# Palletizing robot arm with bag gripper

**Who needs it**
- Feed, fertiliser and cement packers who still stack 25 kg woven bags by hand. Their own fitters keep the machines running, and every repair comes out of the plant's budget.
- We want a floor-standing, four-axis robot arm with its gripper.

**What it must do**
- Carry one 25 kg bag, 450 to 500 mm wide, up to 650 mm long and 110 to 160 mm thick. The weave leaks air and dust.
- Stack 300 bags an hour for 20,000 hours.
- Set bags down 1.2 to 2.15 m from the turning axis, on surfaces 150 to 1,400 mm above the floor.
- Turn through 300°, and turn the bag through 300°.
- Hold arm and bag if power or air fails.

**What it must fit**
- Concrete floor. Base within 1.35 x 1.0 m; no part further than 1.0 m behind the turning axis.
- Existing pick-up table: 50 mm rollers at 104 mm pitch, open for 100 mm beneath the bag.
- Gripper joint to ISO 9409-1-125-6-M10, for other grippers later.
- 400 V three-phase, 8.75 kW of drives; air at 6 bar.
- At most 1,000 kg, placed by crane.
- Indoors, 5 to 40 °C, in abrasive dust.

**Upkeep**
- Wearing parts come from the open market.
- A belt or motor is changed with hand tools, without lifting the machine off its base.

**Volume and cost**
- 120 a year.
- Works cost up to 15,000 euro, without control cabinet.

**Our means**
- A general machine works: cutting, forming, welding, machining, painting and assembly. Suppliers offer castings, forgings, extrusions, mouldings, heat treatment, grinding, large machining and electronics.

The designer's answer:

## What hangs on the wrist

I allow 60 kg for the gripper and 20 kg for the wrist. With the bag that is 105 kg, or 1.03 kN. A bag every 12 s means four vertical moves and two swings.

## Two short slides instead of a strong shoulder

| Option | At the brief's limits | Verdict |
|---|---|---|
| Jointed arm, reducers at shoulder and elbow | 1.03 kN x 2.15 m = 2.2 kN m at the shoulder before the arm's own weight | Two more large reducers; too dear |
| Column with a sliding beam | 0.95 m of stroke and half a 0.4 m guide put the tail 1.15 m behind the axis | Breaks the 1.0 m limit |
| Pantograph on two slides | Short screws and rails; links of plate and tube | Chosen |

A ratio of 6 moves the wrist six times the horizontal slide and five times the vertical one. The brief needs 950/6 = 158 mm and 1,250/5 = 250 mm; I give 225 and 300 mm. A ratio of 4 would need 1,250/3 = 417 mm of lift, and a taller housing.

The links follow: rear upright 1,440 mm, front upright 1,200, forearm 1,740 with its pivots 290 apart. Two rod parallelograms, joined by a triangle at the elbow, keep the wrist level without another motor.

## What each axis needs and gets

| Axis | Need | Drive |
|---|---|---|
| Waist | 105 kg at 2.4 m is 605 kg m², about 720 with arm and frame; 100°/s in 0.8 s takes 1,570 N m | 14.3 N m x 56/24 x 59 x 0.8 = 1,575 N m; peak 3,900 |
| Reach | 105 kg x 5 m/s² x 6 = 3.2 kN, plus the arm's share | 2 kW on a 10 mm lead: 7 kN; peak 17 |
| Lift | 1.03 x 5 = 5.2 kN; forearm adds 0.7, rear upright and carriage take off 0.9: 5 kN at mid travel, about 7 at the worst pose | 3 kW on the same lead: 8 kN; peak 22 |
| Wrist | About 8 kg m² to 225°/s in 0.3 s: 105 N m | 750 W, 80 to 1: 118 N m; peak 304 |
| Each jaw | Half a bag at the tips, 19 N m; two presses, 18 N m | 63 mm cylinder at 5 bar: 93 N m |

The waist reducer's main bearing carries the turning frame. It bears 8.8 kN m; wrist load and forearm ask about 3 at rest, so no separate slewing ring is needed.

The lift motor is coupled straight to its screw. A belt there could break and drop the arm. Waist and reach have belts, since they move the wrist level and a broken one can't drop it.

Each screw is 32 x 10 mm and rated at 47.1 kN. Each slide runs on two size 30 rails with four blocks.

## Stopping before metal meets metal

At 140° a switch holds the waist to 25°/s; at 165.5° a second stops it. A runaway carries 720 x 1.745²/2 = 1,100 J. It goes into a 45 mm steel post that bends and is replaced from the side. Each slide has a stop switch 2 mm beyond either end of its range, and two polyurethane buffers 2 mm further on. No switch slows it first: at 1.5 m/s the wrist load alone brings 105 x 1.5²/2 = 118 J. Whether the buffers' 10 mm of stroke takes that, with the links and the motor's push, has to be worked out before release.

## Links and sealed pivots

The forearm is a welded box, 90 mm wide and 157 deep at the elbow, with 5 mm sides and 4 mm skins. Just outboard of the elbow hub, 1.03 kN x 1.4 m over 87 cm³ gives 17 MPa. The uprights are 120 x 90 x 5 mm tube with forks of 25 mm plate.

Dust decides the pivots. Each main hub holds two 32008 taper roller bearings behind lip seals, packed for life. Two half sleeves with shims between them set their preload, shims fill the welded fork, and caps or washers clamp the stack. Bearings, seals and shims are stock sizes. A sleeve in one piece would have to be faced to suit each new pair; here the fitter starts with shims too thick, measures the play, and takes out that much and 0.03 mm more. Shim rings go in steps of 0.1 mm, so foil from 0.01 mm up makes up the rest.

## Getting under a leaking bag

Suction cups lose their vacuum through the weave, and side clamps squeeze a loose fill. I lift from beneath. Two combs of eight 16 mm stainless fingers at 104 mm pitch pass between the table's rollers, with 19 mm to spare each side.

Four small cylinders press the bag down at 2 bar. A fine right- and left-hand screw sets the width by handwheel, since bag size changes seldom. The jaw valve is detented, and check valves on the cylinders trap their air if the supply fails.

## How the pieces are made

At 120 a year, patterns and dies for large pieces would each have to be paid back over few machines. Welded plate needs only programs and jigs, which serves the cost limit.

| Pieces | Material | Process and what it asks |
|---|---|---|
| Base, turning frame, carriages | S235 | Laser-cut or sawn, welded; stock left on seats that are milled afterwards |
| Uprights, forearm | S235 | Tube and plate, welded, then bored in line; thick ends bevelled into their welds |
| Covers, guards, shrouds | DC01, 2 mm | Laser, brake, rolls; constant thickness |
| Pivot shafts and pins | 42CrMo4 | Turned; most are ground |
| Caps, sleeves, spacers | C45 | Turned |
| Wrist | 6061; bent wall 5052 | Milled and bent, welded, bored |
| Jaw plates, levers, cranks | 6061 | Laser-cut, then drilled or bored; light where weight counts fivefold |
| Gripper beams | 6063 | Stock 40 x 80 extrusion, sawn |
| Fingers | 304 | Bent rod |

Servos, reducers, screws, rails, belts, bearings, cylinders and valves are bought.

## Lines through the turning joint

Power, encoder, signal and air lines rise through the reducer's 80 mm bore and bow over to a clamp on the deck. They twist freely over 0.92 m, which at 165° makes 180° per metre. One 38 mm conduit takes the wrist's and gripper's lines up the front upright and along the upper rod. Motors and wrist lines part at plugs on the frame.

## Assembly and repair

1. Anchor the floor plate; bolt on pedestal and reducer.
2. Lower the frame on. Clock the rail bars on their milled pads, screw and dowel them.
3. Fit the waist drive, then the reach slide and its drive.
4. Fit the lift carriage with rear upright and short link, then the lift drive.
5. Pin on front upright and forearm; add rods and wrist, and level the flange at the rods.
6. Bolt on the gripper, pull the lines, test the brakes, close the covers.

For a new waist belt, the lines are unplugged and freed from their clamp, the guard is drawn out to the rear and four bolts are eased. The arm stays on.

The lift motor takes the lift's only brake with it. A lock must first hold the lift carriage to the frame, against up to 7 kN; its place has to be worked out.

## Check against the brief

The lift lock, reach brake with its pickup and catalogue sliders aren't in the model that follows yet, and hold up its release. The fence belongs to each site, and must stand before the arm first runs there.

| Target | Verdict |
|---|---|
| 25 kg | Met: lift holds about 7 kN at its worst pose, of 8 |
| Bag size | Met: 402 to 562 mm between combs, 744 mm long, about 90 to 180 mm under the presses |
| 300 bags/h | To be tested: full-speed moves take about 6 of 12 s |
| 20,000 h | To be tested. Lift screw, at a mean of 5 kN: (47.1/5)³ = 836 million turns; at 120 a bag, 23,000 h |
| Reach and height | Met: 1,055 to 2,405 mm; finger tips clear surfaces from 80 to 1,580 mm |
| Turns | Met: 330° each |
| Power or air fails | Lift met: brake 22 N m, need about 11 at the worst pose. Jaws' holding time to be tested |
| Space | Met: base 1,200 x 890 mm; about 850 mm behind the axis, where the rear upright leans back furthest, and 900 with the buffers pressed in |
| Pick-up table | Met: tips swing 70 mm below the bag |
| Gripper joint, supply | Met: the ISO flange; 3 + 3 + 2 + 0.75 = 8.75 kW; 6 bar |
| 1,000 kg | Estimated at about 900 kg; to be weighed |
| Dust, temperature | To be tested: the uprights' slot and the vents stay open |
| Upkeep | Missed in part: the lift motor can't be changed until its lock is worked out, and the brass sliders are our own; most other wearing parts are catalogue items. Catalogue sliders for slot 8 must replace ours; which of them takes the jaw plates' screws and bears their load has to be worked out. Wear and the pivots' preload to be tested. Hand-tool changes to be tried |
| Cost | Not costed, and must be before release; served by the slides, welded plate and levelling rods |

Trade-offs I accept, but for the reach slide's missing brake:
- A bag drops about 70 mm on release, because the tips swing below it.
- No balancer: the lift motor carries 4 to 7 kN whenever it holds a bag.
- Faster stacking has little room. I estimate 71 MPa in the frame's welds at a 7 s cycle, against a limit of 74; that is too close for an estimate, and must be calculated in full before a faster cycle is allowed.
- Clearances are smallest when the arm is high and far out; the controller must slow there.
- The wrist has no hard stop, and a broken waist or reach belt leaves that axis without its brake. The leaning links can then push the reach slide along, so its screw must get a spring-applied brake of its own, and a pickup that closes it when the screw no longer follows the motor; size and room are to be worked out. A fence with a locked gate must keep people out until the arm itself stands still.
- The triangle's bearing has a static safety of only about 1.6 in a hard stop.
- The reach motor's plate can move outward by 2 of its 4 mm before it meets the guard.
- The arm must be drawn in for craning, and the frame and long links need a supplier's boring mill.

design.py (build123d, millimetres) builds the pieces and their assembly, and ends with product, the parts list, where each made piece names the folder of its shop programs. Its other words: bodies: what moves as one, the first standing still; joins: how the copies of a body hold; joints: a tree, each at 0 in the pose drawn; stops: copies that meet at the end of a range; loops: pins that close a linkage; couples: gears, screws, belts and cables; cables: drawn only; order: each copy with the way it comes from, and how far; show: about six seconds of the product at work; stands: false if it is held, hung or bolted down; mounted: what a wall, door or bench holds; yearly: how many are made in a year; spec: the ratings, loads, sizes and flows of such a product; drives: what moves each axis; tools: tool points with their payload; tolerances: datums, sizes and fits that matter, by piece. Part 1 of 6:

FILE: design.py
"""Four-axis pantograph palletizer for 25 kg bags, with its finger gripper."""
import math
from contextlib import contextmanager
from functools import cache

from build123d import *


# ---- Threads, ISO metric coarse
PITCH = {3: 0.5, 4: 0.7, 5: 0.8, 6: 1, 8: 1.25, 10: 1.5, 12: 1.75, 16: 2, 20: 2.5}
CORE = {3: 2.5, 4: 3.3, 5: 4.2, 6: 5, 8: 6.8, 10: 8.5, 12: 10.2, 16: 14, 20: 17.5}
CLEAR = {3: 3.4, 4: 4.5, 5: 5.5, 6: 6.6, 8: 9, 10: 11, 12: 13.5, 16: 17.5, 20: 22}
CAP_HEAD = {3: 5.5, 4: 7, 5: 8.5, 6: 10, 8: 13, 10: 16, 12: 18, 16: 24, 20: 30}
CAP_KEY = {3: 2.5, 4: 3, 5: 4, 6: 5, 8: 6, 10: 8, 12: 10, 16: 14, 20: 17}
BOLT_HEAD = {6: (10, 4), 10: (16, 6.4), 16: (24, 10), 20: (30, 12.5)}  # across flats, height
LEAD_IN = 0.5  # chamfer on seats, spigots and shaft ends
SLIP = 0.03  # a slip fit's clearance, taken off the shaft
LOOSE = 0.2  # of a large spigot that finds its place before it is bolted
TIGHT = 0.04  # a bearing's seat is P7
FLOAT = 1  # play of a nut or housing that is set in line before its screws are tightened
SHIM_T = 1  # shim rings are picked at fitting, 0 to 2 thick in steps of 0.1
DOWEL_D, DOWEL_DEPTH = 8, 12  # the frame's dowel holes are drilled and reamed at assembly, through both pieces, once these are clocked and screwed tight

# ---- Pantograph. A: rear upright's foot, B and D: short link, C and E: forearm pivots, F: wrist pivot
RATIO = 6
CRANK_CE = 290
FOREARM = RATIO * CRANK_CE
REAR_UPRIGHT = 1440
CRANK_AB = REAR_UPRIGHT / RATIO
FRONT_UPRIGHT = REAR_UPRIGHT - CRANK_AB
UPRIGHT_ANGLE, FOREARM_ANGLE = 89, -14.5
BASE_TURN, GRIPPER_TURN = 3.5, 4.5  # floor plate and gripper against the arm's plane
LOWER_LEVER, UPPER_LEVER = (-185, 35), (140, 152)  # levelling pins, from the elbow
LIFT_RANGE, REACH_RANGE = (-120, 180), (-100, 125)
OVERRUN, RUN_OUT = 2, 4  # beyond each range a limit switch trips, then two buffers are met; either slide has room for their 10 of stroke
WAIST_RANGE = WRIST_RANGE = 165


def ahead(p, length, angle):
    return p[0] + length * math.cos(math.radians(angle)), p[1] + length * math.sin(math.radians(angle))


def plus(p, q):
    return p[0] + q[0], p[1] + q[1]


def ring_of(diameter, count, start=0):
    return [ahead((0, 0), diameter / 2, start + 360 * k / count) for k in range(count)]


def corners(dx, dy, centre=(0, 0)):
    return [(centre[0] + s * dx / 2, centre[1] + t * dy / 2) for s in (-1, 1) for t in (-1, 1)]


def row(pitch, count):
    return [pitch * (k - (count - 1) / 2) for k in range(count)]


A = (-207, 587)
B, C = ahead(A, CRANK_AB, UPRIGHT_ANGLE), ahead(A, REAR_UPRIGHT, UPRIGHT_ANGLE)
D, E, F = ahead(B, CRANK_CE, FOREARM_ANGLE), ahead(C, CRANK_CE, FOREARM_ANGLE), ahead(C, FOREARM, FOREARM_ANGLE)
G = plus(F, UPPER_LEVER)

# ---- Base
FLOOR_L, FLOOR_W, FLOOR_T, FLOOR_SHIFT = 1200, 890, 20, 60
ANCHORS = corners(1100, 800, (0, FLOOR_SHIFT))
FOOT_W, FOOT_T = 95, 5
FLANGE_W, FLANGE_T, FLANGE_R = 510, 20, 20
FLANGE_BOLTS, SPOT_FACE, BOLT_SLEEVE = corners(450, 450), 2.5, (32, 20)
FLANGE_TOP = FLOOR_T + FOOT_T + FLANGE_T
CORE_OD, CORE_T, CORE_H, CORE_GAP = 332, 10, 70, 40  # rolled pedestal with its cable gap in degrees
SEAT_OD, SEAT_ID, SEAT_T, SEAT_DEPTH = 350, 130, 25, 3
SEAT_HOLES, DRAINS = ring_of(285, 4, 45), ring_of(390, 4, 45)
REDUCER_OD, REDUCER_H, REDUCER_BORE, REDUCER_RATIO, OUTPUT_OD, INPUT_D = 300, 102, 80, 59, 250, 100
OUTPUT_SCREWS, CASE_SCREWS, DECK_SCREWS, HEAD_ROOM = ring_of(210, 12), ring_of(270, 12, 15), ring_of(240, 12), 22  # all M12
REDUCER_Z = FLANGE_TOP + CORE_H + SEAT_T - SEAT_DEPTH
HUB_T, HUB_PILOT, HUB_SPIGOT, HUB_BORE = 22, 6, 205, 110
STOP_RADIUS, STOP_D, STOP_H, STOP_FLATS, STOP_SLEEVE, STOP_DOG = 198, 45, 206, 40, (60, 30), (56, 30, 30)
STOP_BACK, STOP_GAP, STOP_FLAT_L, STOP_SCREW_Z = STOP_RADIUS - STOP_D / 2, STOP_FLATS + 0.5, CORE_H + SEAT_T + 2, CORE_H + SEAT_T / 2
STOP_FORK, STOP_CHOCK = (210, 42, 8), (45, 30, 20)
SLOW_ZONE, WAIST_TRIP = 140, WAIST_RANGE + 0.5  # where the first waist switch comes onto the cam, and the second
CAM_ARC, CAM_H = 360 - SLOW_ZONE - WAIST_TRIP, 112  # rolled like the core
SHROUD_R, SHROUD_T, SHROUD_H, SHROUD_LIP, SHROUD_END = 233, 2, 200, 24, 64
SHROUD_SEAM, SHROUD_SCREWS_Z = 15, row(124, 2)
SKIRT_R, SKIRT_SCREW_R, SKIRT_SCREWS = 255, 245, (-84, -43, 0, 43)
BOX_W, BOX_H, BOX_BACK, BOX_FRONT, BOX_T = 200, 198, 330, 213, 4
SOCKET_X, SOCKET_Z, SOCKET_CUT, SOCKET_SCREWS = 34, 70, (35, 86), (32, 103)  # 16B multipole housings
AIR_INLET, BASE_EARTH = (76, 28), (-70, 210)

# ---- Turning frame
SKIM = 2  # milled off the frame after welding, for the waist hub and the reach screw's housing
DECK_Z, DECK_T, DECK_X, DECK_W = REDUCER_Z + REDUCER_H + HUB_T - SKIM, 20, (-300, 322), 480
DECK_TOP = DECK_Z + DECK_T
WAIST_SENSORS = [ahead((0, 0), (CORE_OD - CORE_T) / 2, 180 + a) for a in row(WAIST_TRIP - SLOW_ZONE, 2)]
BAR_W, BAR_T, RAIL_Y, RAIL_SEAT = 60, 40, 180, 2
BAR_EDGE = BAR_W / 2 - 1  # from the rail's middle to the milled edge that lies on the pad
PAD_STOCK, PAD_T, POST_PAD, BEAM_PAD = 10, 7, 550, 400  # flat bars welded to the walls, and milled on the finished frame
WALL_Y, WALL_T, WALL_REAR, WALL_LOW, WALL_TOP = RAIL_Y + BAR_EDGE + PAD_T, 12, -278, 715, 1131
RAIL_W, RAIL_H, RAIL_WAIST, RAIL_PITCH, RAIL_SINK = 28, 26, 20.5, 80, 12  # profile rail, size 30
BLOCK_W, BLOCK_H, BLOCK_L, BLOCK_STEEL, BLOCK_HOLES, BLOCK_THREAD, BLOCK_NIPPLE = 60, 45, 97.4, 70, 40, 10, (42, -29, 32)
BLOCK_SEAT, BLOCK_SINK = 4, 10  # the shoulder in a carriage, and its screws' counterbores
BLOCK_SHOULDERS = (BLOCK_W / 2 - RAIL_Y, RAIL_Y - BLOCK_W / 2 - 0.5)  # one row of blocks lies against its shoulder, the other finds its place
LIFT_RAIL, LIFT_RAIL_Z, LIFT_RAIL_HOLES, REACH_RAIL, REACH_RAIL_X, REACH_RAIL_HOLES = 600, 584, 8, 484, 73, 6
POST_X, BEAM_TOP = -216, 631  # the faces of the bars that carry the rails
POST_SCREWS, POST_DOWELS, BEAM_SCREWS, BEAM_DOWELS = row(130, 5), row(360, 2), row(120, 4), row(240, 2)
BULKHEAD_X, BULKHEAD_T, BULKHEAD_Z, BULKHEAD_TOP, BULKHEAD_DIP = 322, 20, 335, 708, 685
WALL_TIE_AT, WALL_TIE = (-47, 530), (20, 60)
GUSSET_X, GUSSET_TOE_Y, GUSSET_TOP, GUSSET_NOSE, GUSSET_SNIPE = -160, -70, 560, 12, 15
EYE_AT, EYE_BLOCK_X, EYE_BLOCK_Y, EYE_BLOCK_T, EYE_PAD = (-240, 205), (WALL_REAR, -150), (170, 240), 25, (35, 50, 30)
COVER_TOP_SCREWS = [(-190, EYE_AT[1]), (-168, EYE_AT[1])]
COVER_LOW_SCREWS = [(-250, 200), (240, 200)]
BUFFER_D, BUFFER_L, BUFFER_Z, BUFFER_LUG, BUFFER_LUG_X = 40, 30, 683, (50, 60, 25), WALL_REAR
FRONT_BUFFER_Y, REAR_BUFFER_Y, REAR_BUFFER_Z, LOW_BUFFER_Y = 110, 175, 694, 115
CONDUIT_CLIP, CLIP_H, CLIP_SCREW = (160, 620), 30, 34
BOARD_AT, BOARD_SIZE, BOARD_HOLES, STANDOFF = (-85, 540), (100, 70), (90, 60), 8
SIGNAL_BOX, BOX_WALL, BOX_FLOOR, BOX_EARS, LID_T, LID_SCREWS, ENTRY_Z, LEAD_D = (150, 100, 38), 4, 3, (164, 86), 4, (136, 86), 25, 3.5
TERMINALS = {"cabinet": (0, -26), "gripper": (0, 26), 0: (42, -14), 1: (42, 0), 2: (42, 14), 3: (-42, 14), 4: (-42, 0), 5: (-42, -14)}  # numbers: the limit switches
DRIVE_T, DRIVE_X, DRIVE_LOW, DRIVE_GROOVE = 20, (-431, -218), 390, 2
DRIVE_SCREWS, DRIVE_DOWELS = [(x, z) for x in (-263, -233) for z in (430, 580, 725, 830)], [(-248, 505), (-248, 870)]
RIB_FOOT, RIB_KNEE, RIB_SCREWS = 70, 600, (430, 570, 710, 840)
SHELF_T, SHELF_FRONT, SHELF_SCREWS_X, SHELF_SCREW_Y = 25, -283, (-396, -297), -108
GUARD_T, GUARD_H, GROMMET_D, DECK_EARTH = 2, 75, 90, (75, -161)
WAIST_GUARD, WAIST_GUARD_AT, REACH_GUARD, REACH_GUARD_AT = (242, 266), (-16, 0), (290, 310), (79, 503)
WAIST_PILLARS, REACH_PILLARS = corners(208, 232, WAIST_GUARD_AT), [(35, 372), (75, 637), (195, 637)]
CABLE_D = {"power": 14, "wrist power": 10, "encoder": 7, "signal": 8, "air": 10, "earth": 5}
BUNDLE = {"power": [(-23, 9), (27, -9), (2, -9)], "wrist power": [(13, 9)], "encoder": [(-9, 9), (15, -9), (-11, -9), (1, 9)],  # in the waist's hollow shaft: lift, reach, waist, wrist
          "signal": [(-28, -9)], "air": [(26, 9)], "earth": [(-19, -9)]}
RISER_Z, CLAMP_Y, CLAMP_TOP, CLAMP, CLAMP_SCREWS, CLAMP_STAND = 72, -170, 450, (90, 50, 24), 32, (10, 50)
PANEL_AT, PANEL, PANEL_HOLES, UNION_L = (140, -183), (44, 135, 6), {"air": 114, "wrist power": 87, "encoder": 62}, 20

# ---- Slides
LIFT_SCREW, LIFT_THREAD, LIFT_SHOULDER = (-345, -160), 440, 756
REACH_Z, REACH_THREAD, REACH_SHOULDER = 592, 360, 316
SCREW_LEAD, NUT_D, NUT_PCD, NUT_ANGLES, NUT_NIPPLE = 10, 50, 65, (0, 45, 135, 180, 225, 315), 202.5
NUT_BLOCK_STOCK, NUT_BLOCK_T, NUT_BLOCK_W, NUT_BLOCK_END, LIFT_NUT_Z, REACH_NUT_X = 40, 38, 90, 32, -46, 79  # faced and bored after welding
THRUST_BEARING, THRUST_LIP = (25, 62, 17), 52  # two 7305 back to back
THRUST_PILOT, THRUST_OD, THRUST_PCD, THRUST_SEAT, THRUST_TOP, THRUST_COVER_T = 82, 116, 100, 24, 40, 10  # seat and top from the screw's shoulder
NIP = 0.2  # the thrust bearings stand proud, so that the cover clamps them
CARRIAGE_W, CARRIAGE_HOLES = 418, [(x, y) for x in (-135, 135) for y in (-85, 50)]
LIFT_PLATE_T, LIFT_PLATE_Z, LIFT_BLOCKS, LIFT_NOTCH = 25, (-154, 88), (-118, 30), (180, -58)
LIFT_PLATE_X = POST_X + RAIL_SEAT - BLOCK_H + BLOCK_SEAT  # its front face
BUFFER_X, BUFFER_LUG_Z = LIFT_PLATE_X - 10, A[1] + LIFT_PLATE_Z[1] + LIFT_RANGE[1] + RUN_OUT + BUFFER_L
REACH_PLATE_T, REACH_PLATE_X, REACH_BLOCKS, REACH_NOTCH = 25, (-120, 85), (-83, 49), (160, -50)
REACH_PLATE_Z = BEAM_TOP - RAIL_SEAT + BLOCK_H - BLOCK_SEAT  # its underside
# At mid travel a carriage covers both of its switches. Toward either end it leaves one, which holds it to half speed while there is room to brake, then the other, which stops it
SENSORS = [*[(BUFFER_X, A[1] + edge + end + s * OVERRUN) for edge, end, s in zip(LIFT_PLATE_Z[::-1], LIFT_RANGE, (-1, 1))],
           *[(round(D[0]) + edge + end + s * OVERRUN, BUFFER_Z) for edge, end, s in zip(REACH_PLATE_X[::-1], REACH_RANGE, (-1, 1))]]
BRACKET_Y, BRACKET_T, BRACKET_R = 88, 25, 58
MOTOR_W, MOTOR_PILOT, MOTOR_PCD, MOTOR_SHAFT, LIFT_MOTOR_Z = 130, 110, 145, 70, 925
PLUGS = {23: (28, 10, 35, 50), 12: (17, 8, 20, 30), 8: (11, 6, 10, 22)}  # round connectors by their thread: coupling ring, length of thread, height of the elbow, length to the cable
SOCKET_H, SOCKET_TAIL = 14, 10  # an M12 panel socket, in front of its panel and behind
DRIVE_Y, DRIVE_TOP, RIB_EDGE = -WALL_Y - WALL_T - PAD_T, LIFT_MOTOR_Z - DRIVE_T, LIFT_SCREW[1] + MOTOR_W / 2  # DRIVE_Y: the drive plate's inner face
RIB_X, SHELF_Z = DRIVE_X[0] + DRIVE_T / 2, LIFT_SHOULDER + THRUST_SEAT - SHELF_T / 2  # their middles
DRIVE_PAD_AT = (DRIVE_X[1] + WALL_REAR) / 2, (DRIVE_TOP + DRIVE_LOW) / 2
MOTOR_SHELF_SCREWS = [(RIB_X, DRIVE_Y - DRIVE_T / 2), (SHELF_SCREWS_X[1], DRIVE_Y - DRIVE_T / 2), (RIB_X, SHELF_SCREW_Y)]
MOTOR_PLATE, MOTOR_PLATE_T, MOTOR_SLOTS, MOTOR_STAND = (170, 210), 15, (120, 170), (170, 25, 70)
STAND_TIE_T = 8
BELT_PITCH, BELT_W, PULLEY_L, PULLEY_HUB, PULLEY_OUT = 8, 20, 35, 10, 36
MOTOR_TEETH, WAIST_TEETH, REACH_TEETH, WAIST_BELT, REACH_BELT = 24, 56, 32, 90, 78
REACH_MOTOR_Y = 135


def pitch_radius(teeth):
    return teeth * BELT_PITCH / (2 * math.pi)


def belt_centres(belt, driven):
    """Distance of the axes at which a belt of so many teeth is taut."""
    r1, r2, c = pitch_radius(driven), pitch_radius(MOTOR_TEETH), 200
    for _ in range(20):
        a = math.asin((r1 - r2) / c)
        c = (belt * BELT_PITCH - r1 * (math.pi + 2 * a) - r2 * (math.pi - 2 * a)) / (2 * math.cos(a))
    return c


WAIST_MOTOR_X = belt_centres(WAIST_BELT, WAIST_TEETH)
REACH_MOTOR_Z = REACH_Z - math.sqrt(belt_centres(REACH_BELT, REACH_TEETH) ** 2 - REACH_MOTOR_Y ** 2)

# ---- Covers
COVER_Y, COVER_T, COVER_BEND, BEVEL, SLOT_Y, SEAM_GAP, SILL = 284, 2, 2, 40, 152, 0.5, 98
COVER_LOW, COVER_TOP, COVER_REAR, COVER_FRONT = DECK_Z - COVER_T, WALL_TOP + EYE_BLOCK_T + COVER_T, -460, 430
COVER_OUTLINE = [(-370, COVER_LOW), (334, COVER_LOW), (COVER_FRONT, 355), (COVER_FRONT, 907), (-105, COVER_TOP), (-409, COVER_TOP), (COVER_REAR, 1011), (COVER_REAR, 405)]
FRONT_SLOT_Z, REAR_SLOT_Z = 728, 818
SEAM_SCREW_Y, SEAM_W, SEAM_T, FRONT_SEAM, REAR_SEAM = 10, 40, 6, (540, 155), (607, 169)  # middle and pitch of three screws
VENT_AT, VENT_D, VENT_PITCH, VENT_COUNT, VENT_ROW, VENT_BAND = (-28, 392), 5, 10, 24, 9, 41

# ---- Links
TUBE_W, TUBE_D, TUBE_T, TUBE_R = 120, 90, 5, 10
FORK_GAP, CHEEK_T, CHEEK_W, CHEEK_BEVEL, CHEEK_LAND, CHEEK_R = 100, 25, 102, 30, 2, 3
CHEEK_NOSE = (CHEEK_T - (TUBE_W - FORK_GAP) / 2 - CHEEK_LAND) / math.tan(math.radians(CHEEK_BEVEL))
SADDLE_T, SADDLE_BEND, SADDLE_LEG, SHORT_SADDLE_LEG = 6, 8, 100, 65
SADDLE_NOSE = (SADDLE_T - CHEEK_LAND) / math.tan(math.radians(CHEEK_BEVEL))
FRONT_FORK, REAR_HEAD_FORK, REAR_FOOT_FORK = 177, 149, 578  # from the pivot to the fork's root
FORK_OUT = FORK_GAP / 2 + CHEEK_T
SHAFT_SHORT = 4  # a shaft is shorter than its fork is wide, so that the caps bear on the cheeks of the narrowest fork that the shims allow
SHAFT_D, PIVOT_HUB_OD, PIVOT_HUB_L, CUP_OD, CUP_SHOULDER, CUP_Y, CONE_W, SPACER_OD = 40, 84, 96, 68, 62, 20, 19, 50  # 32008 bearings
CAP_D, CAP_T = 84, 10
SLEEVE_OD, SLEEVE_COLLAR = 46, (CUP_SHOULDER - 1, 10)
ARM_W, ARM_SIDE_T, ARM_SKIN_T, ARM_R, ARM_TAIL, ARM_CREST, ARM_LAP = 90, 5, 4, 50, (0, 5, 55), (175, 104, 8), 20
DOUBLER_T, DOUBLER_L = 3, 125
LINK_T, LINK_R, LINK_Y = 10, 52, 25
TRIANGLE_Y, TRIANGLE_T, PIN_BOSS, EAR_T, BALL_W = 83, 25, 24, 15, 21
TRIANGLE_BEARING, TRIANGLE_R, TRIANGLE_RELIEF, TRIANGLE_LIP = (SHAFT_D, 68, 21), 50, 62, 50  # a 3008; the rods pull on either side of it, and tilt it
ELBOW_COLLAR, ELBOW_NECK = (54, 6), 46
EAR_ANGLE, EAR_TAIL, EAR_WAIST = 229, 16, (58, 13, 60)  # its waist: how far from the pin, half its width, its radius
EAR_SCREWS = [ahead((0, 0), r, EAR_ANGLE) for r in (80, 130)]
UPPER_ROD_Y, LOWER_ROD_Y = TRIANGLE_Y - BALL_W / 2, BRACKET_Y + BRACKET_T + BALL_W / 2
ROD_D, ROD_WALL, ROD_END_L, ROD_NECK, STUD_L, STUD_DEPTH = 22, 4, 64, 28, 80, 28
GUIDE_T, GUIDE_Y, GUIDE_H, GUIDE_TAB, GUIDE_SCREWS_Y = 2, 48, 60, 34, (-5, 21)
UPPER_GUIDE_TABS, UPPER_GUIDE_L, LOWER_GUIDE_TABS, LOWER_GUIDE_SPAN, GUIDE_PAD = (89, 187), 255, (259, 411), (235, 437), (40, 45)
LOWER_GUIDE_Y, CONDUIT_D = -30, 38
TIE_SLOT, TIE_SLOT_Z = (8, 4), 25

# ---- Wrist, measured from its pivot
WRIST_X, WRIST_GAP, WRIST_CHEEK_T, WRIST_LOW, WRIST_FRONT, WRIST_NOSE = 152, 122, 25, -50, 195, 226
WRIST_FLOOR_T, WRIST_FLOOR_REAR, WRIST_WALL_T, WRIST_WALL_TOP, WRIST_FLAT = 20, 60, 5, 95, 60
WRIST_SHAFT_D, TIP_HUB_OD, TIP_HUB_L, WRIST_BEARING_Y = 25, 60, 120, 66
GEAR_OD, GEAR_H, GEAR_OUT_H, GEAR_PILOT, GEAR_PCD, GEAR_ANGLES, WRIST_RATIO = 138, 36, 27, 90, 125, (0, 40, 140, 180, 220, 320), 80
GEAR_OUT_SCREWS, GEAR_OUT_PILOT, WAVE_D, WAVE_LOW = ring_of(55, 8, 22.5), 26, 80, -18
SMALL_MOTOR_W, SMALL_MOTOR_PILOT, SMALL_MOTOR_PCD = 80, 70, 90
TOOL_OD, TOOL_H, TOOL_DISC, TOOL_PCD, TOOL_PILOT, TOOL_RECESS = 160, 30, 16, 125, 80, 8  # ISO 9409-1-125-6-M10
YOKE_T, YOKE_L, YOKE_ARM, YOKE_W = 30, 156, 18, 120
YOKE_PIN_D, YOKE_COLLAR, YOKE_BEARING, YOKE_RING_W = 16, 3, (15, 26, 12), 9  # spherical plain bearings GE15
HOLDER, HOLDER_Z, STOP_SCREW_X = (40, 35, 28), -16, 250
ARM_SCREWS, ARM_KNEE = corners(26, 22, (0, 42)), (0, 78)
ARM_TOP = ahead(ARM_KNEE, 52, 42)
TOOL_Z = F[1] + WRIST_LOW - GEAR_H - GEAR_OUT_H - TOOL_H

# ---- Gripper, measured from the tool flange's face
TOP_PLATE, TOP_T, TOP_SCREWS, TOP_SINK = (310, 420), 15, (-125, 0, 125), 6.5
TOP_RECESS, RING_PRESS = 6, 0.07  # the centring ring is pressed in
BEAM_L, BEAM_W, BEAM_H, BEAM_Y, SLOT_W, SLOT_LIP = 772, 40, 80, 190, 8.2, 4.3  # 40 x 80 profile, slot 8
BEAM_Z = -TOP_T - BEAM_H / 2
SLIDER_L, SLIDER_X, SLIDER_HOLES, SLIDER_PROUD = 100, 210, 70, 0.2
JAW_PLATE_X, JAW_PLATE_Z, JAW_PLATE_T = (100, 266), (-196, -16), 12
JAW_PLATE_Y = BEAM_Y + BEAM_W / 2 + SLIDER_PROUD
JAW, JAW_OPEN, JAW_SHAFT_D, JAW_SHAFT_L, JAW_BEARING_BOLTS = (216, -154), 45, 25, 496, 76
TIE_X, TIE_T, TIE_Z, TIE_H, TIE_SCREWS = 148, 15, -165, 60, 30
TIE_END_SCREWS, TIE_DOWELS, TIE_DOWEL_D = 24, 46, 6  # the dowels take the jaw cylinder's twist, 2.7 kN on the upper one
JAW_CRANK, CRANK_T, JAW_CYLINDER_Y, JAW_CYLINDER_W, TRUNNION_X, LUG_T = 65, 20, 85, 77, 128, 12
JAW_BORE, JAW_PORTS, PORT_THREAD = 63, (-14, -75), (9.73, 0.907, 6)  # G1/8
CRANK_PIN = ahead(JAW, JAW_CRANK, 90 + JAW_OPEN / 2)
LOCK_OD, LOCK_L = 50, 20  # drawn to 230 N m, twice the cylinder's torque and what the aluminium hubs bear
LEVER_Y, LEVER_T, LEVER_R, LEVER_BACK, LEVER_TAIL, LEVER_L = 229, 15, 40, 64, 54, 204
FINGER_BAR, FINGER_BAR_L, FINGER_BAR_OUT, FINGER_BARS = 25, 780, 40, (96, 192)
FINGER_D, FINGER_PITCH, FINGER_COUNT, FINGER_TOP, FINGER_KNEE, FINGER_BEND, FINGER_R, FINGER_TIP, FINGER_POINT = 16, 104, 8, 82, 252, 86, 22, 143, 3
FINGER_POCKET, FINGER_POCKET_W, FINGER_POCKET_DEPTH, FINGER_LUG_T = (120, 166), 6, 3.5, 10
PRESS_X, PRESS_BODY, PRESS_Z, PRESS_STROKE, PRESS_SCREWS_Z = 123, (42, 93, 132), -195, 100, (-175, -115)
PRESS_FOOT, PRESS_FOOT_T, PRESS_FOOT_SCREWS = (95, 110), 6, (24, 70)
SPINDLE_Z, SPINDLE_D, SPINDLE_X, SPINDLE_LEAD, WIDTH_RANGE = -50, 16, (-365, 245), 2, (-10, 70)  # a fine lead, which locks itself
SPINDLE_NUT_PCD, SPINDLE_BLOCK_T, SPINDLE_BLOCK_SCREWS, COLLAR_L, HANDWHEEL_X = 38, 20, 50, 12, -345
VALVE_X, VALVE_BODY, VALVE_PILOT, COIL_L, VALVE_SCREWS, VALVE_SCREW_Y, VALVE_SEAT = 242, (67, 35, 22), 14, 29, 22, -13, 20  # G1/4 spool valves
DISTRIBUTOR, DISTRIBUTOR_X, DISTRIBUTOR_SCREWS = (146, 30, 20), 230, 130  # on the inner face of the valves' beam
STEM_D, STEM_L, BRANCH_L, BRANCH_TUBES, REGULATOR_L, TEE_TUBES = 10, 11, 24, corners(8, 8), 30, (9, 27)  # fittings that plug into the valves

UP, DOWN = (Align.CENTER, Align.CENTER, Align.MIN), (Align.CENTER, Align.CENTER, Align.MAX)
X, Y, Z = Vector(1, 0, 0), Vector(0, 1, 0), Vector(0, 0, 1)


# ======== Sketch and feature helpers
def at(origin, z=Z, x=None):
    """A place with its z axis along z."""
    return Location(Plane(origin, x_dir=x or (Y if abs(Vector(z).X) > 0.9 else X), z_dir=z))


def wrap(circles, closed=True, inset=0):
    """Lines and arcs that run anticlockwise round circles (x, y, r); a negative r is hollow, and inset moves them inward."""
    pairs = list(zip(circles, circles[1:] + circles[:1] if closed else circles[1:]))
    ways = [math.atan2(b[1] - a[1], b[0] - a[0]) - math.asin((b[2] - a[2]) / math.dist(a[:2], b[:2])) for a, b in pairs]
    on = lambda c, way: Vector(c[0] + (c[2] - inset) * math.sin(way), c[1] - (c[2] - inset) * math.cos(way))
    edges = []
    for k, ((a, b), way) in enumerate(zip(pairs, ways)):
        if a[2] and (closed or k):
            turn = (way - ways[k - 1]) % (2 * math.pi) - 2 * math.pi * (a[2] < 0)
            edges.append(Edge.make_three_point_arc(on(a, ways[k - 1]), on(a, way - turn / 2), on(a, way)))
        edges.append(Edge.make_line(on(a, way), on(b, way)))
    return edges


def round_corners(points):
    """Corners (x, y) or (x, y, radius) as the circles that round them."""
    circles = []
    for k, p in enumerate(points):
        if len(p) == 2:
            circles.append((*p, 0))
            continue
        here = Vector(*p[:2])
        u, v = (here - Vector(*points[k - 1][:2])).normalized(), (Vector(*points[(k + 1) % len(points)][:2]) - here).normalized()
        centre = here + (v - u).normalized() * p[2] / math.sqrt((1 + u.dot(v)) / 2)
        circles.append((centre.X, centre.Y, math.copysign(p[2], u.cross(v).Z)))
    return circles


def around(*circles):
    return Face(Wire(wrap(list(circles))))


def outline(*points):
    return around(*round_corners(points))


def strip(circles, thickness):
    """The section of a bent sheet: one face runs round the circles, the other lies to its left."""
    one, other = wrap(circles, False), wrap(circles, False, thickness)
    return Face(Wire([*one, Edge.make_line(one[-1] @ 1, other[-1] @ 1), *other, Edge.make_line(other[0] @ 0, one[0] @ 0)]))


def section(*points):
    """Half a turned section in the XZ plane: (radius, z), or (radius, z, chamfer)."""
    cut = []
    for k, p in enumerate(points):
        here = Vector(p[0], 0, p[1])
        near = [Vector(q[0], 0, q[1]) for q in (points[k - 1], points[(k + 1) % len(points)])]
        cut += [here + (q - here).normalized() * p[2] for q in near] if len(p) > 2 else [here]
    return Face(Wire.make_polygon(cut))


def spots(points, z):
    return Locations(*[(x, y, z) for x, y in points])


def drilled(d, depth=None):
    Hole(CLEAR[d] / 2, depth)


def tapped(d, depth=None):
    Hole(d / 2, depth)
    if depth:
        Hole(CORE[d] / 2, depth + 3 * PITCH[d])


def seat(d, depth=None):
    """A bored seat with its lead-in."""
    Hole(d / 2, depth)
    Cone(d / 2, d / 2 + LEAD_IN, LEAD_IN, align=DOWN, mode=Mode.SUBTRACT)


def countersunk(d):
    """For a screw to ISO 10642."""
    drilled(d)
    Cone(CLEAR[d] / 2, 1.12 * d, 1.12 * d - CLEAR[d] / 2, align=DOWN, mode=Mode.SUBTRACT)


def sleeve(bore, outside, length, edge=LEAD_IN):
    with BuildPart() as part:
        revolve(section((bore / 2, 0, edge), (outside / 2, 0, edge), (outside / 2, length, edge), (bore / 2, length, edge)), Axis.Z)
    return part.part


def mirrored(shape, plane):
    with BuildPart() as part:
        add(shape)
        mirror(about=plane, mode=Mode.REPLACE)
    return part.part


# ======== Base
def make_floor_plate():
    with BuildPart() as plate:
        with BuildSketch(), Locations((0, FLOOR_SHIFT)):
            RectangleRounded(FLOOR_L, FLOOR_W, 5)
        extrude(amount=FLOOR_T)
        with spots(ANCHORS, FLOOR_T):
            drilled(20)
        with spots(FLANGE_BOLTS, FLOOR_T):
            tapped(20)
    return plate.part


def make_foot_strip():
    x0, x1, y = FLANGE_W / 2 - FOOT_W, FLANGE_W / 2, FLANGE_W / 2
    with BuildPart() as foot:
        extrude(outline((x0, -y), (x1, -y, FLANGE_R), (x1, y, FLANGE_R), (x0, y)), FOOT_T, dir=Z)
        with spots([p for p in FLANGE_BOLTS if p[0] > 0], FOOT_T):
            drilled(20)
    return foot.part


def skirt_holes(side=1):
    return [(side * x, y) for x, y in (ahead((0, 0), SKIRT_SCREW_R, a) for a in SKIRT_SCREWS)]


def make_base_flange():
    with BuildPart() as flange:
        with BuildSketch():
            RectangleRounded(FLANGE_W, FLANGE_W, FLANGE_R)
        extrude(amount=FLANGE_T)
        with spots(FLANGE_BOLTS, FLANGE_T):
            CounterBoreHole(CLEAR[20] / 2, 20, SPOT_FACE)
        with spots(DRAINS, FLANGE_T):
            drilled(6)
        with spots([*skirt_holes(), *skirt_holes(-1), BASE_EARTH], FLANGE_T):
            tapped(6, 13)
        with spots(OUTPUT_SCREWS, 0):
            Hole(HEAD_ROOM / 2)  # the way to the reducer's screws
    return flange.part


def make_bolt_sleeve():
    """Gives a flange bolt more length to stretch, so that it stays tight."""
    return sleeve(21, *BOLT_SLEEVE)


def rolled(start, arc, height):
    with BuildPart() as part:
        with BuildSketch(Plane.XZ.rotated((0, 0, start))), Locations((CORE_OD / 2, 0)):
            Rectangle(CORE_T, height, align=(Align.MAX, Align.MIN))
        revolve(axis=Axis.Z, revolution_arc=arc)
    return part.part


def make_pedestal_core():
    return rolled(90 + CORE_GAP / 2, 360 - CORE_GAP, CORE_H)


def make_waist_cam():
    """One switch on it holds the waist to 25 degrees a second, 27 degrees before the stop; braking from full speed takes 19. Both on it stop the robot."""
    return rolled(-CAM_ARC / 2, CAM_ARC, CAM_H)


def make_bearing_seat():
    """Takes the reducer's output; its fork holds the stop post."""
    x, y, r = STOP_FORK
    with BuildPart() as ring:
        with BuildSketch():
            add(around((0, 0, SEAT_OD / 2), (x, -y, r), (x, y, r)))
            with Locations((STOP_BACK, 0)):
                RectangleRounded(2 * STOP_D, STOP_GAP, 8, align=(Align.MIN, Align.CENTER), mode=Mode.SUBTRACT)
        extrude(amount=SEAT_T)
        with spots(SEAT_HOLES, SEAT_T):
            drilled(6)  # to clamp it by
        with Locations((0, 0, SEAT_T)):
            Hole(SEAT_ID / 2)
            seat(OUTPUT_OD + LOOSE, SEAT_DEPTH)
        with spots(OUTPUT_SCREWS, 0):
            drilled(12)
        with Locations(at((STOP_BACK, 0, SEAT_T / 2), X)):
            tapped(8, 18)
    return ring.part


def make_stop_post():
    """Bends at 36 kN, and so takes the 1100 J of a runaway in 9 degrees of the waist. It is then changed from the side: the front shroud and one screw come off."""
    with BuildPart() as post:
        Cylinder(STOP_D / 2, STOP_H, align=UP)
        with Locations(*[(0, y, 0) for y in row(STOP_FLATS + STOP_D, 2)]):
            Box(STOP_D, STOP_D, STOP_FLAT_L, align=UP, mode=Mode.SUBTRACT)
        with Locations(at((STOP_D / 2, 0, STOP_SCREW_Z), X)):
            drilled(8)
    return post.part


def make_stop_chock():
    """Two of them hold the post's foot."""
    with BuildPart() as chock:
        Box(*STOP_CHOCK, align=UP)
    return chock.part


def make_connector_box():
    """Drawn with its back on z = 0; y is up."""
    w, deep, r = BOX_W / 2, BOX_BACK - BOX_FRONT, 2 * BOX_T
    with BuildPart() as box:
        extrude(Plane.XZ * strip(round_corners([(-w, deep), (-w, 0, r), (w, 0, r), (w, deep)]), BOX_T), BOX_H - r, dir=Y)
        lid = strip(round_corners([(BOX_H - r - 1, 0), (BOX_H, 0, r), (BOX_H, BOX_BACK - SHROUD_R)]), BOX_T)
        extrude(Plane.YZ * lid, w - r - 1, both=True)
        for x in (-SOCKET_X, SOCKET_X):
            with BuildSketch(), Locations((x, SOCKET_Z)):
                RectangleRounded(*SOCKET_CUT, 2)
            extrude(amount=BOX_T, mode=Mode.SUBTRACT)
            with spots(corners(*SOCKET_SCREWS, (x, SOCKET_Z)), 0):
                Hole(2, BOX_T)
        with spots([AIR_INLET], 0):
            Hole(8, BOX_T)
    return box.part


def make_waist_hub():
    """Gives the reducer's case a turned face, and centres the deck."""
    r, pilot, spigot, c = REDUCER_OD / 2, (HUB_SPIGOT - SLIP) / 2, (HUB_SPIGOT - LOOSE) / 2, LEAD_IN
    with BuildPart() as hub:
        revolve(section((HUB_BORE / 2, -HUB_PILOT, c), (pilot, -HUB_PILOT, c), (pilot, 0), (r, 0, c), (r, HUB_T, c),
                        (spigot, HUB_T), (spigot, HUB_T + HUB_PILOT, c), (HUB_BORE / 2, HUB_T + HUB_PILOT, c)), Axis.Z)
        with spots(CASE_SCREWS, HUB_T):
            drilled(12)
        with spots(DECK_SCREWS, HUB_T):
            tapped(12)
    return hub.part


def make_shroud_half():
    """Rolled, with a lip at the seam. The other half is the same piece upside down."""
    t, flat = SHROUD_T, 8
    lip = (2 * t, -math.sqrt((SHROUD_R + t) ** 2 + flat ** 2 - (2 * t) ** 2), -t)
    end = ahead(ahead((0, 0), SHROUD_R, SHROUD_END - 2), flat, SHROUD_END + 88)
    with BuildPart() as shell:
        extrude(strip([(t, -SHROUD_R - SHROUD_LIP, 0), lip, (0, 0, SHROUD_R), (*end, 0)], t), SHROUD_H / 2, both=True)
        with Locations(*[at((0, -SHROUD_R - SHROUD_SEAM, z), X) for z in SHROUD_SCREWS_Z]):
            drilled(6, 2 * t)
    return shell.part


def make_shroud_skirt():
    with BuildPart() as skirt:
        with BuildSketch(Plane.XZ.rotated((0, 0, -89.9))), Locations((SKIRT_R, 0)):
            Rectangle(SKIRT_R - SHROUD_R + 2 * SHROUD_T, SHROUD_T, align=(Align.MAX, Align.MIN))
        revolve(axis=Axis.Z, revolution_arc=89.9 + SHROUD_END - 1)
        with spots(skirt_holes(), 0):
            drilled(6)
    return skirt.part


# ======== Turning frame, its upright plates with y up
# The welded frame is stress-relieved and goes on a boring mill with an angle head, which cuts the hub's face, the five pads and the thrust seat in one set-up; they are programmed here piece by piece
def make_deck():
    with BuildPart() as deck:
        with BuildSketch(), Locations((sum(DECK_X) / 2, 0)):
            RectangleRounded(DECK_X[1] - DECK_X[0], DECK_W, 10)
        extrude(amount=DECK_T)
        with Locations(at((0, 0, 0), -Z)):
            Hole(REDUCER_OD / 2 + 1, SKIM)
        with Locations(at((0, 0, SKIM), -Z)):
            seat(HUB_SPIGOT)
        with spots(DECK_SCREWS, 0):
            drilled(12)
        with spots(CASE_SCREWS, 0):
            Hole(HEAD_ROOM / 2)
        with spots([*[(x, s * y) for x, y in COVER_LOW_SCREWS for s in (-1, 1)], *WAIST_PILLARS, DECK_EARTH], 0):
            tapped(6)
        with spots(WAIST_SENSORS, 0):
            tapped(12)  # M12 x 1
        with spots([(BUFFER_X, s * LOW_BUFFER_Y) for s in (-1, 1)], 0):
            tapped(8)
    return deck.part


def make_stop_dog():
    with BuildPart() as dog:
        Box(*STOP_DOG, align=DOWN)
    return dog.part


def make_clamp_stand():
    with BuildPart() as stand:
        Box(*CLAMP_STAND, CLAMP_TOP - DECK_TOP, align=(Align.MAX, Align.CENTER, Align.MAX))
        with Locations(*[at((0, y, -CLAMP[2] / 2), X) for y in row(CLAMP_SCREWS, 2)]):
            drilled(6)
    return stand.part


def make_plug_panel():
    """The wrist's lines part here, and all others at their own plugs or terminals. With the clamp open, guard and waist belt then lift off over the loose ends."""
    with BuildPart() as panel:
        extrude(outline((-PANEL[0] / 2, 0), (PANEL[0] / 2, 0), (PANEL[0] / 2, PANEL[1], 10), (-PANEL[0] / 2, PANEL[1], 10)), PANEL[2], dir=-Z)
        with spots([(0, PANEL_HOLES[kind]) for kind in ("wrist power", "encoder")], 0):
            tapped(16)  # M16 x 1.5
        with spots([(0, PANEL_HOLES["air"])], 0):
            tapped(20)  # M20 x 1.5
    return panel.part


def guard_tray(size, centre, pillars, split):
    """Its inner face lies on z = 0, with a flap down each edge. split: the flaps (from, to, depth) of edges that have several."""
    t = GUARD_T
    with BuildPart() as tray:
        with Locations((*centre, 0)):
            Box(size[0] - 2 * t, size[1] - 2 * t, t, align=UP)
        for k in range(4):
            edge, half = Pos(*centre) * Rot(0, 0, 90 * k) * Pos(size[k % 2] / 2, 0), size[1 - k % 2] / 2 - t - 0.5
            for start, end, depth in split.get(k, [(None, None, GUARD_H - 1)]):
                start, end = start or -half, end or half
                flap = Plane.XZ.offset(-start) * strip(round_corners([(t, -depth), (t, t, 2 * t), (-t - 1, t)]), t)
                add(edge * Solid.extrude(flap, Y * (end - start)))
        with spots(pillars, 0):
            drilled(6)
    return tray.part


def make_waist_guard():
    """Covers the waist's pulley; the cables pass through it freely."""
    with BuildPart() as guard:
        add(guard_tray(WAIST_GUARD, WAIST_GUARD_AT, WAIST_PILLARS, {0: [(None, -72, GUARD_H - 1), (72, None, GUARD_H - 1)]}))
        Hole(GROMMET_D / 2)
    return guard.part


def make_reach_guard():
    return guard_tray(REACH_GUARD, REACH_GUARD_AT, REACH_PILLARS, {3: [(None, -35, GUARD_H - 1), (-33, None, GUARD_H - MOTOR_PLATE_T - 2)]})


def make_stand_tie():
    with BuildPart() as tie:
        Box(MOTOR_SLOTS[1] - MOTOR_STAND[1], STAND_TIE_T, MOTOR_STAND[2], align=UP)
    return tie.part


def on_wall(post, beam):
    """Where places along a lift post and a reach beam lie on the wall."""
    return [(POST_X + BAR_T / 2, LIFT_RAIL_Z + z) for z in post] + [(REACH_RAIL_X + x, BEAM_TOP - BAR_T / 2) for x in beam]


def dowelled(depth=None):
    Hole((DOWEL_D - SLIP) / 2, depth)


def wall():
    front = BULKHEAD_X + BULKHEAD_T
    with BuildPart() as plate:
        extrude(outline((WALL_REAR, DECK_TOP), (DECK_X[1] - 10, DECK_TOP), (front, DECK_TOP + 35), (front, WALL_LOW, 10), (-70, WALL_LOW, 60), (-165, WALL_TOP), (WALL_REAR, WALL_TOP)), WALL_T, dir=Z)
        extrude(outline((-130, 330, 30), (290, 330, 30), (290, 560, 30), (10, 560, 20), (10, 480, 20), (-130, 480, 30)), WALL_T, dir=Z, mode=Mode.SUBTRACT)
        with spots(on_wall(POST_SCREWS, BEAM_SCREWS), 0):
            drilled(10)
        with spots(on_wall(POST_DOWELS, BEAM_DOWELS), 0):
            dowelled()
    return plate.part


def make_drive_side_wall():
    with BuildPart() as plate:
        add(wall())
        with spots(DRIVE_SCREWS, 0):
            tapped(10)
        with spots(DRIVE_DOWELS, 0):
            dowelled()
        with spots([plus(CONDUIT_CLIP, (0, CLIP_SCREW))], 0):
            tapped(6)
    return plate.part


def make_sensor_side_wall():
    with BuildPart() as plate:
        add(wall())
        with spots(SENSORS, 0):
            tapped(12)  # M12 x 1
        with spots(corners(*BOX_EARS, BOARD_AT), 0):
            tapped(5)
    return plate.part


def rail_bar(length, holes, screws, dowels):
    """A flat bar with a rail's seat in its face, z = 0. Its +y edge is milled square to that, and screwed to a pad; turned end for end, it fits the other wall."""
    with BuildPart() as bar:
        with Locations((0, BAR_EDGE, 0)):
            Box(length, BAR_W / 2 + BAR_EDGE, BAR_T, align=(Align.CENTER, Align.MAX, Align.MAX))
        Box(length, RAIL_W + 0.2, RAIL_SEAT, align=DOWN, mode=Mode.SUBTRACT)
        with spots([(x, 0) for x in row(RAIL_PITCH, holes)], -RAIL_SEAT):
            tapped(8, 19)
        with Locations(*[at((x, BAR_EDGE, -BAR_T / 2), Y) for x in screws]):
            tapped(10, 19)
        with Locations(*[at((x, BAR_EDGE, -BAR_T / 2), Y) for x in dowels]):
            dowelled(DOWEL_DEPTH + 3)
    return bar.part


def make_lift_post():
    with BuildPart() as post:
        add(rail_bar(LIFT_RAIL, LIFT_RAIL_HOLES, POST_SCREWS, POST_DOWELS))
        with Locations(*[at((s * (REAR_BUFFER_Z - LIFT_RAIL_Z), REAR_BUFFER_Y - RAIL_Y, -BAR_T), -Z) for s in (-1, 1)]):
            tapped(8, 15)
    return post.part


def make_reach_beam():
    return rail_bar(REACH_RAIL, REACH_RAIL_HOLES, BEAM_SCREWS, BEAM_DOWELS)


def wall_pad(size, screws, dowels):
    """Its milled face lies on z = 0."""
    with BuildPart() as pad:
        Box(*size, PAD_T, align=DOWN)
        with spots(screws, 0):
            drilled(10)
        with spots(dowels, 0):
            dowelled()
    return pad.part


def make_post_pad():
    return wall_pad((POST_PAD, BAR_T), [(x, 0) for x in POST_SCREWS], [(x, 0) for x in POST_DOWELS])


def make_beam_pad():
    return wall_pad((BEAM_PAD, BAR_T), [(x, 0) for x in BEAM_SCREWS], [(x, 0) for x in BEAM_DOWELS])


def make_drive_pad():
    """x is up."""
    on_pad = lambda points: [(z - DRIVE_PAD_AT[1], DRIVE_PAD_AT[0] - x) for x, z in points]
    return wall_pad((DRIVE_TOP - DRIVE_LOW, DRIVE_X[1] - WALL_REAR), on_pad(DRIVE_SCREWS), on_pad(DRIVE_DOWELS))


def make_bulkhead():
    w, notch, pad, floor = WALL_Y, MOTOR_W / 2 + 4, EYE_PAD[1] / 2, BULKHEAD_DIP - EYE_PAD[2]
    with BuildPart() as plate:
        extrude(outline((-w, BULKHEAD_Z), (w, BULKHEAD_Z), (w, REACH_MOTOR_Z - notch), (REACH_MOTOR_Y - notch - 4, REACH_MOTOR_Z - notch, 4), (REACH_MOTOR_Y - notch - 4, REACH_MOTOR_Z + notch, 4),
                        (w, REACH_MOTOR_Z + notch), (w, BULKHEAD_TOP), (80, BULKHEAD_TOP), (60, BULKHEAD_DIP), (pad, BULKHEAD_DIP), (pad, floor),
                        (-pad, floor), (-pad, BULKHEAD_DIP), (-60, BULKHEAD_DIP), (-80, BULKHEAD_TOP), (-w, BULKHEAD_TOP)), BULKHEAD_T, dir=Z)
        extrude(outline((-190, 385, 25), (-85, 385, 25), (-85, 520, 25), (-190, 520, 25)), BULKHEAD_T, dir=Z, mode=Mode.SUBTRACT)
        with Locations((0, REACH_Z, BULKHEAD_T)):
            CounterBoreHole((THRUST_PILOT + FLOAT) / 2, THRUST_OD / 2 + 2 * FLOAT, SKIM)
            with spots(ring_of(THRUST_PCD, 4, 45), 0):
                tapped(8)
        with spots(corners(*MOTOR_SLOTS, (REACH_MOTOR_Y, REACH_MOTOR_Z)), 0):
            tapped(10)
        with spots([(s * FRONT_BUFFER_Y, BUFFER_Z) for s in (-1, 1)], 0):
            tapped(8)
        with spots(REACH_PILLARS, 0):
            tapped(6)
    return plate.part


def make_wall_tie():
    with BuildPart() as tie:
        Box(WALL_TIE[0], 2 * WALL_Y, WALL_TIE[1])
    return tie.part


def make_wall_gusset():
    """The lift screw hangs on one wall, beside the arm's plane; this leads its moment into the deck at the hub's rim. Fillets of 8 both sides, run round the noses"""
    with BuildPart() as gusset:
        extrude(outline((-WALL_Y, DECK_TOP + GUSSET_SNIPE), (GUSSET_SNIPE - WALL_Y, DECK_TOP), (GUSSET_TOE_Y, DECK_TOP), (GUSSET_TOE_Y, DECK_TOP + GUSSET_NOSE),
                        (GUSSET_NOSE - WALL_Y, GUSSET_TOP), (-WALL_Y, GUSSET_TOP)), WALL_T, dir=Z)
    return gusset.part


def make_eye_pad():
    """The robot is craned on a spreader with its arm drawn in; this eye then takes about 450 kg."""
    with BuildPart() as pad:
        Box(*EYE_PAD, align=DOWN)
        tapped(16)
    return pad.part


def make_eye_block():
    with BuildPart() as block:
        with Locations((sum(EYE_BLOCK_X) / 2, 0, 0)):
            Box(EYE_BLOCK_X[1] - EYE_BLOCK_X[0], EYE_BLOCK_Y[1] - EYE_BLOCK_Y[0], EYE_BLOCK_T, align=UP)
        with Locations((EYE_AT[0], 0, EYE_BLOCK_T)):
            tapped(16)
        with spots([(x, 0) for x, _ in COVER_TOP_SCREWS], EYE_BLOCK_T):
            tapped(6, 13)
    return block.part


def make_buffer_lug():
    with BuildPart() as lug:
        Box(*BUFFER_LUG, align=(Align.MIN, Align.CENTER, Align.MIN))
        with Locations((BUFFER_X - BUFFER_LUG_X, 0, 0)):
            tapped(8)
    return lug.part


def make_motor_stand():
    with BuildPart() as stand:
        Box(*MOTOR_STAND, align=UP)
        with spots([(x, 0) for x in row(MOTOR_SLOTS[0], 2)], MOTOR_STAND[2]):
            tapped(10, 22)
    return stand.part


def motor_seat():
    seat(MOTOR_PILOT)
    with spots(ring_of(MOTOR_PCD, 4, 45), 0):
        tapped(8)

def make_motor_plate():
    with BuildPart() as plate:
        with BuildSketch():
            RectangleRounded(*MOTOR_PLATE, 8)
            with Locations(*corners(*MOTOR_SLOTS)):
                SlotCenterToCenter(8, CLEAR[10], mode=Mode.SUBTRACT)  # travel to tension the belt
        extrude(amount=MOTOR_PLATE_T)
        with Locations((0, 0, MOTOR_PLATE_T)):
            motor_seat()
    return plate.part


def shelf_groove(z):
    """The thrust shelf bears on its upper flank."""
    with Locations((0, SHELF_Z + SHELF_T / 2, z)):
        Box(1000, SHELF_T + LOOSE, 2 * DRIVE_GROOVE, align=(Align.CENTER, Align.MAX, Align.CENTER), mode=Mode.SUBTRACT)


def make_drive_plate():
    """With the rib it makes an angle that holds the lift screw within 0.5 mrad of the rails under the arm's 5 kN."""
    with BuildPart() as plate:
        extrude(outline((DRIVE_X[0], DRIVE_LOW), (DRIVE_X[1], DRIVE_LOW, 10), (DRIVE_X[1], DRIVE_TOP, 10), (DRIVE_X[0], DRIVE_TOP)), DRIVE_T, dir=Z)
        shelf_groove(0)
        with spots([*DRIVE_SCREWS, *[(RIB_X, z) for z in RIB_SCREWS], *[(x, SHELF_Z) for x in SHELF_SCREWS_X]], DRIVE_T):
            drilled(10)
        with spots(DRIVE_DOWELS, 0):
            dowelled()
        with Locations(*[at((x, DRIVE_TOP, DRIVE_T / 2), Y) for x, _ in MOTOR_SHELF_SCREWS[:2]]):
            tapped(10, 25)
    return plate.part


RIB_HOLES = [(DRIVE_Y + RIB_FOOT / 2, 515), (LIFT_SCREW[1], 865)]


def make_drive_rib():
    with BuildPart() as rib:
        extrude(outline((DRIVE_Y, DRIVE_LOW), (DRIVE_Y + RIB_FOOT, DRIVE_LOW, 10), (RIB_EDGE, RIB_KNEE, 60), (RIB_EDGE, DRIVE_TOP), (DRIVE_Y, DRIVE_TOP)), DRIVE_T, dir=Z)
        shelf_groove(DRIVE_T)
        with spots([(SHELF_SCREW_Y, SHELF_Z)], 0):
            drilled(10)
        with spots(RIB_HOLES, 0):
            drilled(8)  # to clamp it by
        with Locations(*[at((DRIVE_Y, z, DRIVE_T / 2), -X) for z in RIB_SCREWS], at((SHELF_SCREW_Y, DRIVE_TOP, DRIVE_T / 2), Y)):
            tapped(10, 25)
    return rib.part


def make_thrust_shelf():
    """Two of its edges are let into the drive plate and the rib."""
    rear, back = DRIVE_X[0] + DRIVE_T - DRIVE_GROOVE, DRIVE_Y - DRIVE_GROOVE
    with BuildPart() as plate:
        with Locations((rear, back, 0)):
            Box(SHELF_FRONT - rear, RIB_EDGE - back, SHELF_T, align=(Align.MIN, Align.MIN, Align.CENTER))
        with Locations((*LIFT_SCREW, SHELF_T / 2)):
            seat(THRUST_PILOT + FLOAT)
            with spots(ring_of(THRUST_PCD, 4, 45), 0):
                tapped(8)
        with Locations(*[at((x, back, 0), -Y) for x in SHELF_SCREWS_X], at((rear, SHELF_SCREW_Y, 0), -X)):
            tapped(10, 25)
    return plate.part


def make_motor_shelf():
    front, back = LIFT_SCREW[0] + MOTOR_W / 2, DRIVE_Y - DRIVE_T
    with BuildPart() as plate:
        extrude(outline((DRIVE_X[0], back), (front, back), (front, RIB_EDGE, 8), (DRIVE_X[0], RIB_EDGE)), DRIVE_T, dir=Z)
        with Locations((*LIFT_SCREW, DRIVE_T)):
            motor_seat()
        with spots(MOTOR_SHELF_SCREWS, 0):
            drilled(10)
    return plate.part


def make_thrust_housing():
    pilot, bore, lip, top, c = THRUST_PILOT / 2, THRUST_BEARING[1] / 2, THRUST_LIP / 2, THRUST_TOP - NIP, LEAD_IN
    floor = THRUST_TOP - 2 * THRUST_BEARING[2]
    with BuildPart() as housing:
        revolve(section((lip, 2), (pilot, 2, c), (pilot, THRUST_SEAT), (THRUST_OD / 2, THRUST_SEAT, c), (THRUST_OD / 2, top, c), (bore, top, c), (bore, floor), (lip, floor)), Axis.Z)
        with spots(ring_of(THRUST_PCD, 4, 45), top):
            drilled(8)
    return housing.part


def make_thrust_cover():
    with BuildPart() as cover:
        with BuildSketch():
            Circle(THRUST_OD / 2)
            Circle(THRUST_LIP / 2, mode=Mode.SUBTRACT)
        extrude(amount=THRUST_COVER_T)
        with spots(ring_of(THRUST_PCD, 4, 45), 0):
            drilled(8)
    return cover.part


def carriage_plate(span, notch, blocks, thickness, open_end):
    """x runs across the rails, y along them; the guide blocks sit under z = 0."""
    w, n = CARRIAGE_W / 2, notch[0] / 2
    far, near = span if open_end > 0 else span[::-1]
    shape = [(-w, far, 5), (w, far, 5), (w, near, 5), (n, near, 5), (n, notch[1], 12), (-n, notch[1], 12), (-n, near, 5), (-w, near, 5)]
    with BuildPart() as plate:
        extrude(outline(*shape), thickness, dir=Z)
        with Locations(*[(x + math.copysign(BLOCK_W, x), 0, 0) for x in BLOCK_SHOULDERS]):
            Box(2 * BLOCK_W, 400, BLOCK_SEAT, align=UP, mode=Mode.SUBTRACT)
        with spots([p for s in (-1, 1) for y in blocks for p in corners(BLOCK_HOLES, BLOCK_HOLES, (s * RAIL_Y, y))], thickness):
            CounterBoreHole(CLEAR[8] / 2, 7, BLOCK_SINK)
        with spots(CARRIAGE_HOLES, thickness):
            drilled(8)  # to clamp it by
    return plate.part


def make_lift_carriage():
    with BuildPart() as plate:
        add(carriage_plate(LIFT_PLATE_Z, LIFT_NOTCH, LIFT_BLOCKS, LIFT_PLATE_T, 1))
    return plate.part


def make_reach_carriage():
    with BuildPart() as plate:
        add(carriage_plate(REACH_PLATE_X, REACH_NOTCH, REACH_BLOCKS, REACH_PLATE_T, -1))
    return plate.part


def nut_block(reach):
    """reach: from the screw's axis to the carriage. The nut's face and bore are cut on the welded carriage, square to its block seats."""
    with BuildPart() as block:
        with Locations((0, (reach - NUT_BLOCK_END) / 2, 0)):
            Box(NUT_BLOCK_W, reach + NUT_BLOCK_END, NUT_BLOCK_T, align=DOWN)
        seat(NUT_D + FLOAT)
        with spots([ahead((0, 0), NUT_PCD / 2, a) for a in NUT_ANGLES], 0):
            tapped(8, 18)
    return block.part


def make_lift_nut_block():
    return nut_block(LIFT_PLATE_X - LIFT_PLATE_T - LIFT_SCREW[0])


def make_reach_nut_block():
    return nut_block(REACH_PLATE_Z - REACH_Z)


def make_lift_lug():
    back = LIFT_PLATE_X - A[0]
    with BuildPart() as lug:
        extrude(around((back, LIFT_NOTCH[1], 0), (back, LIFT_PLATE_Z[0] + 10, 0), (back + 25, LIFT_PLATE_Z[0] + 10, 0), (0, 0, LINK_R + 3)), 15, dir=Z)
        Hole(PIVOT_HUB_OD / 2 + 0.15)
    return lug.part


def reach_bracket(tail):
    low = REACH_PLATE_Z + REACH_PLATE_T - D[1]
    rear = [(*LOWER_LEVER, PIN_BOSS), (-95, low, 0)] if tail else [(-70, low, 0)]
    with BuildPart() as bracket:
        extrude(around((70, low, 0), (0, 0, BRACKET_R), *rear), BRACKET_T, dir=Z)
        Hole(35)
        with Locations(at((0, 0, 0), -Z) if tail else Location((0, 0, BRACKET_T))):
            seat(80 - TIGHT, 18)  # 6208
        if tail:
            with spots([LOWER_LEVER], 0):
                tapped(16)
    return bracket.part


def make_reach_bracket():
    return reach_bracket(False)


def make_anchor_bracket():
    return reach_bracket(True)


# ======== Covers, drawn with y up and z inward from the far side's face
def face_outline():
    """The flat face: the cover's outline less the bevel on every edge but the lowest."""
    points = [Vector(*p) for p in COVER_OUTLINE]
    lines = []
    for k, (p, q) in enumerate(zip(points, points[1:] + points[:1])):
        way = (q - p).normalized()
        lines.append((p + Z.cross(way) * (BEVEL if k else 0), way))
    return lines


def crossing(one, other, inset_one=0, inset_other=0):
    p, q = one[0] + Z.cross(one[1]) * inset_one, other[0] + Z.cross(other[1]) * inset_other
    return p + one[1] * ((q - p).cross(other[1]).Z / one[1].cross(other[1]).Z)


@cache
def make_far_cover():
    """The slits between its bevels are welded shut and dressed with the rims' seams"""
    lines, t, r = face_outline(), COVER_T, COVER_BEND + COVER_T
    angles = [90] + [45] * (len(lines) - 1)
    backs = [r * math.tan(math.radians(a / 2)) for a in angles]
    flat = [crossing(lines[k - 1], lines[k], backs[k - 1], backs[k]) for k in range(len(lines))]
    with BuildPart() as cover:
        extrude(Face(Wire.make_polygon(flat)), t, dir=Z)
        for k, ((_, way), angle) in enumerate(zip(lines, angles)):
            p, q, out = flat[k], flat[(k + 1) % len(lines)], way.cross(Z)
            length, bend = (q - p).length, Axis(p + Z * r, way)
            root = Face(Wire.make_polygon([p + way * s + Z * z for s, z in ((0.5, 0), (length - 0.5, 0), (length - 0.5, t), (0.5, t))]))
            add(Solid.revolve(root, -angle, bend))
            wide = (BEVEL * math.sqrt(2) if k else SILL) - backs[k]
            ends = [(Vector(*COVER_OUTLINE[(k + n) % len(lines)]) - p).dot(way) + (1.2, -1.2)[n] for n in (0, 1)] if k else (0.5, length - 0.5)
            flap = Face(Wire.make_polygon([p + way * s + out * w for s, w in ((0.5, 0), (ends[0], wide), (ends[1], wide), (length - 0.5, 0))]))
            add(Solid.extrude(flap, Z * t).rotate(bend, -angle))
        with Locations(*[at((x, COVER_LOW, COVER_Y - y), -Y) for x, y in COVER_LOW_SCREWS]):
            drilled(6, 2 * t)
        with spots([plus(VENT_AT, (x, band + y)) for band in row(VENT_BAND, 3) for k, y in enumerate(row(VENT_ROW, 3)) for x in row(VENT_PITCH, VENT_COUNT + k % 2)], 0):
            Hole(VENT_D / 2, 2 * t)
    return cover.part
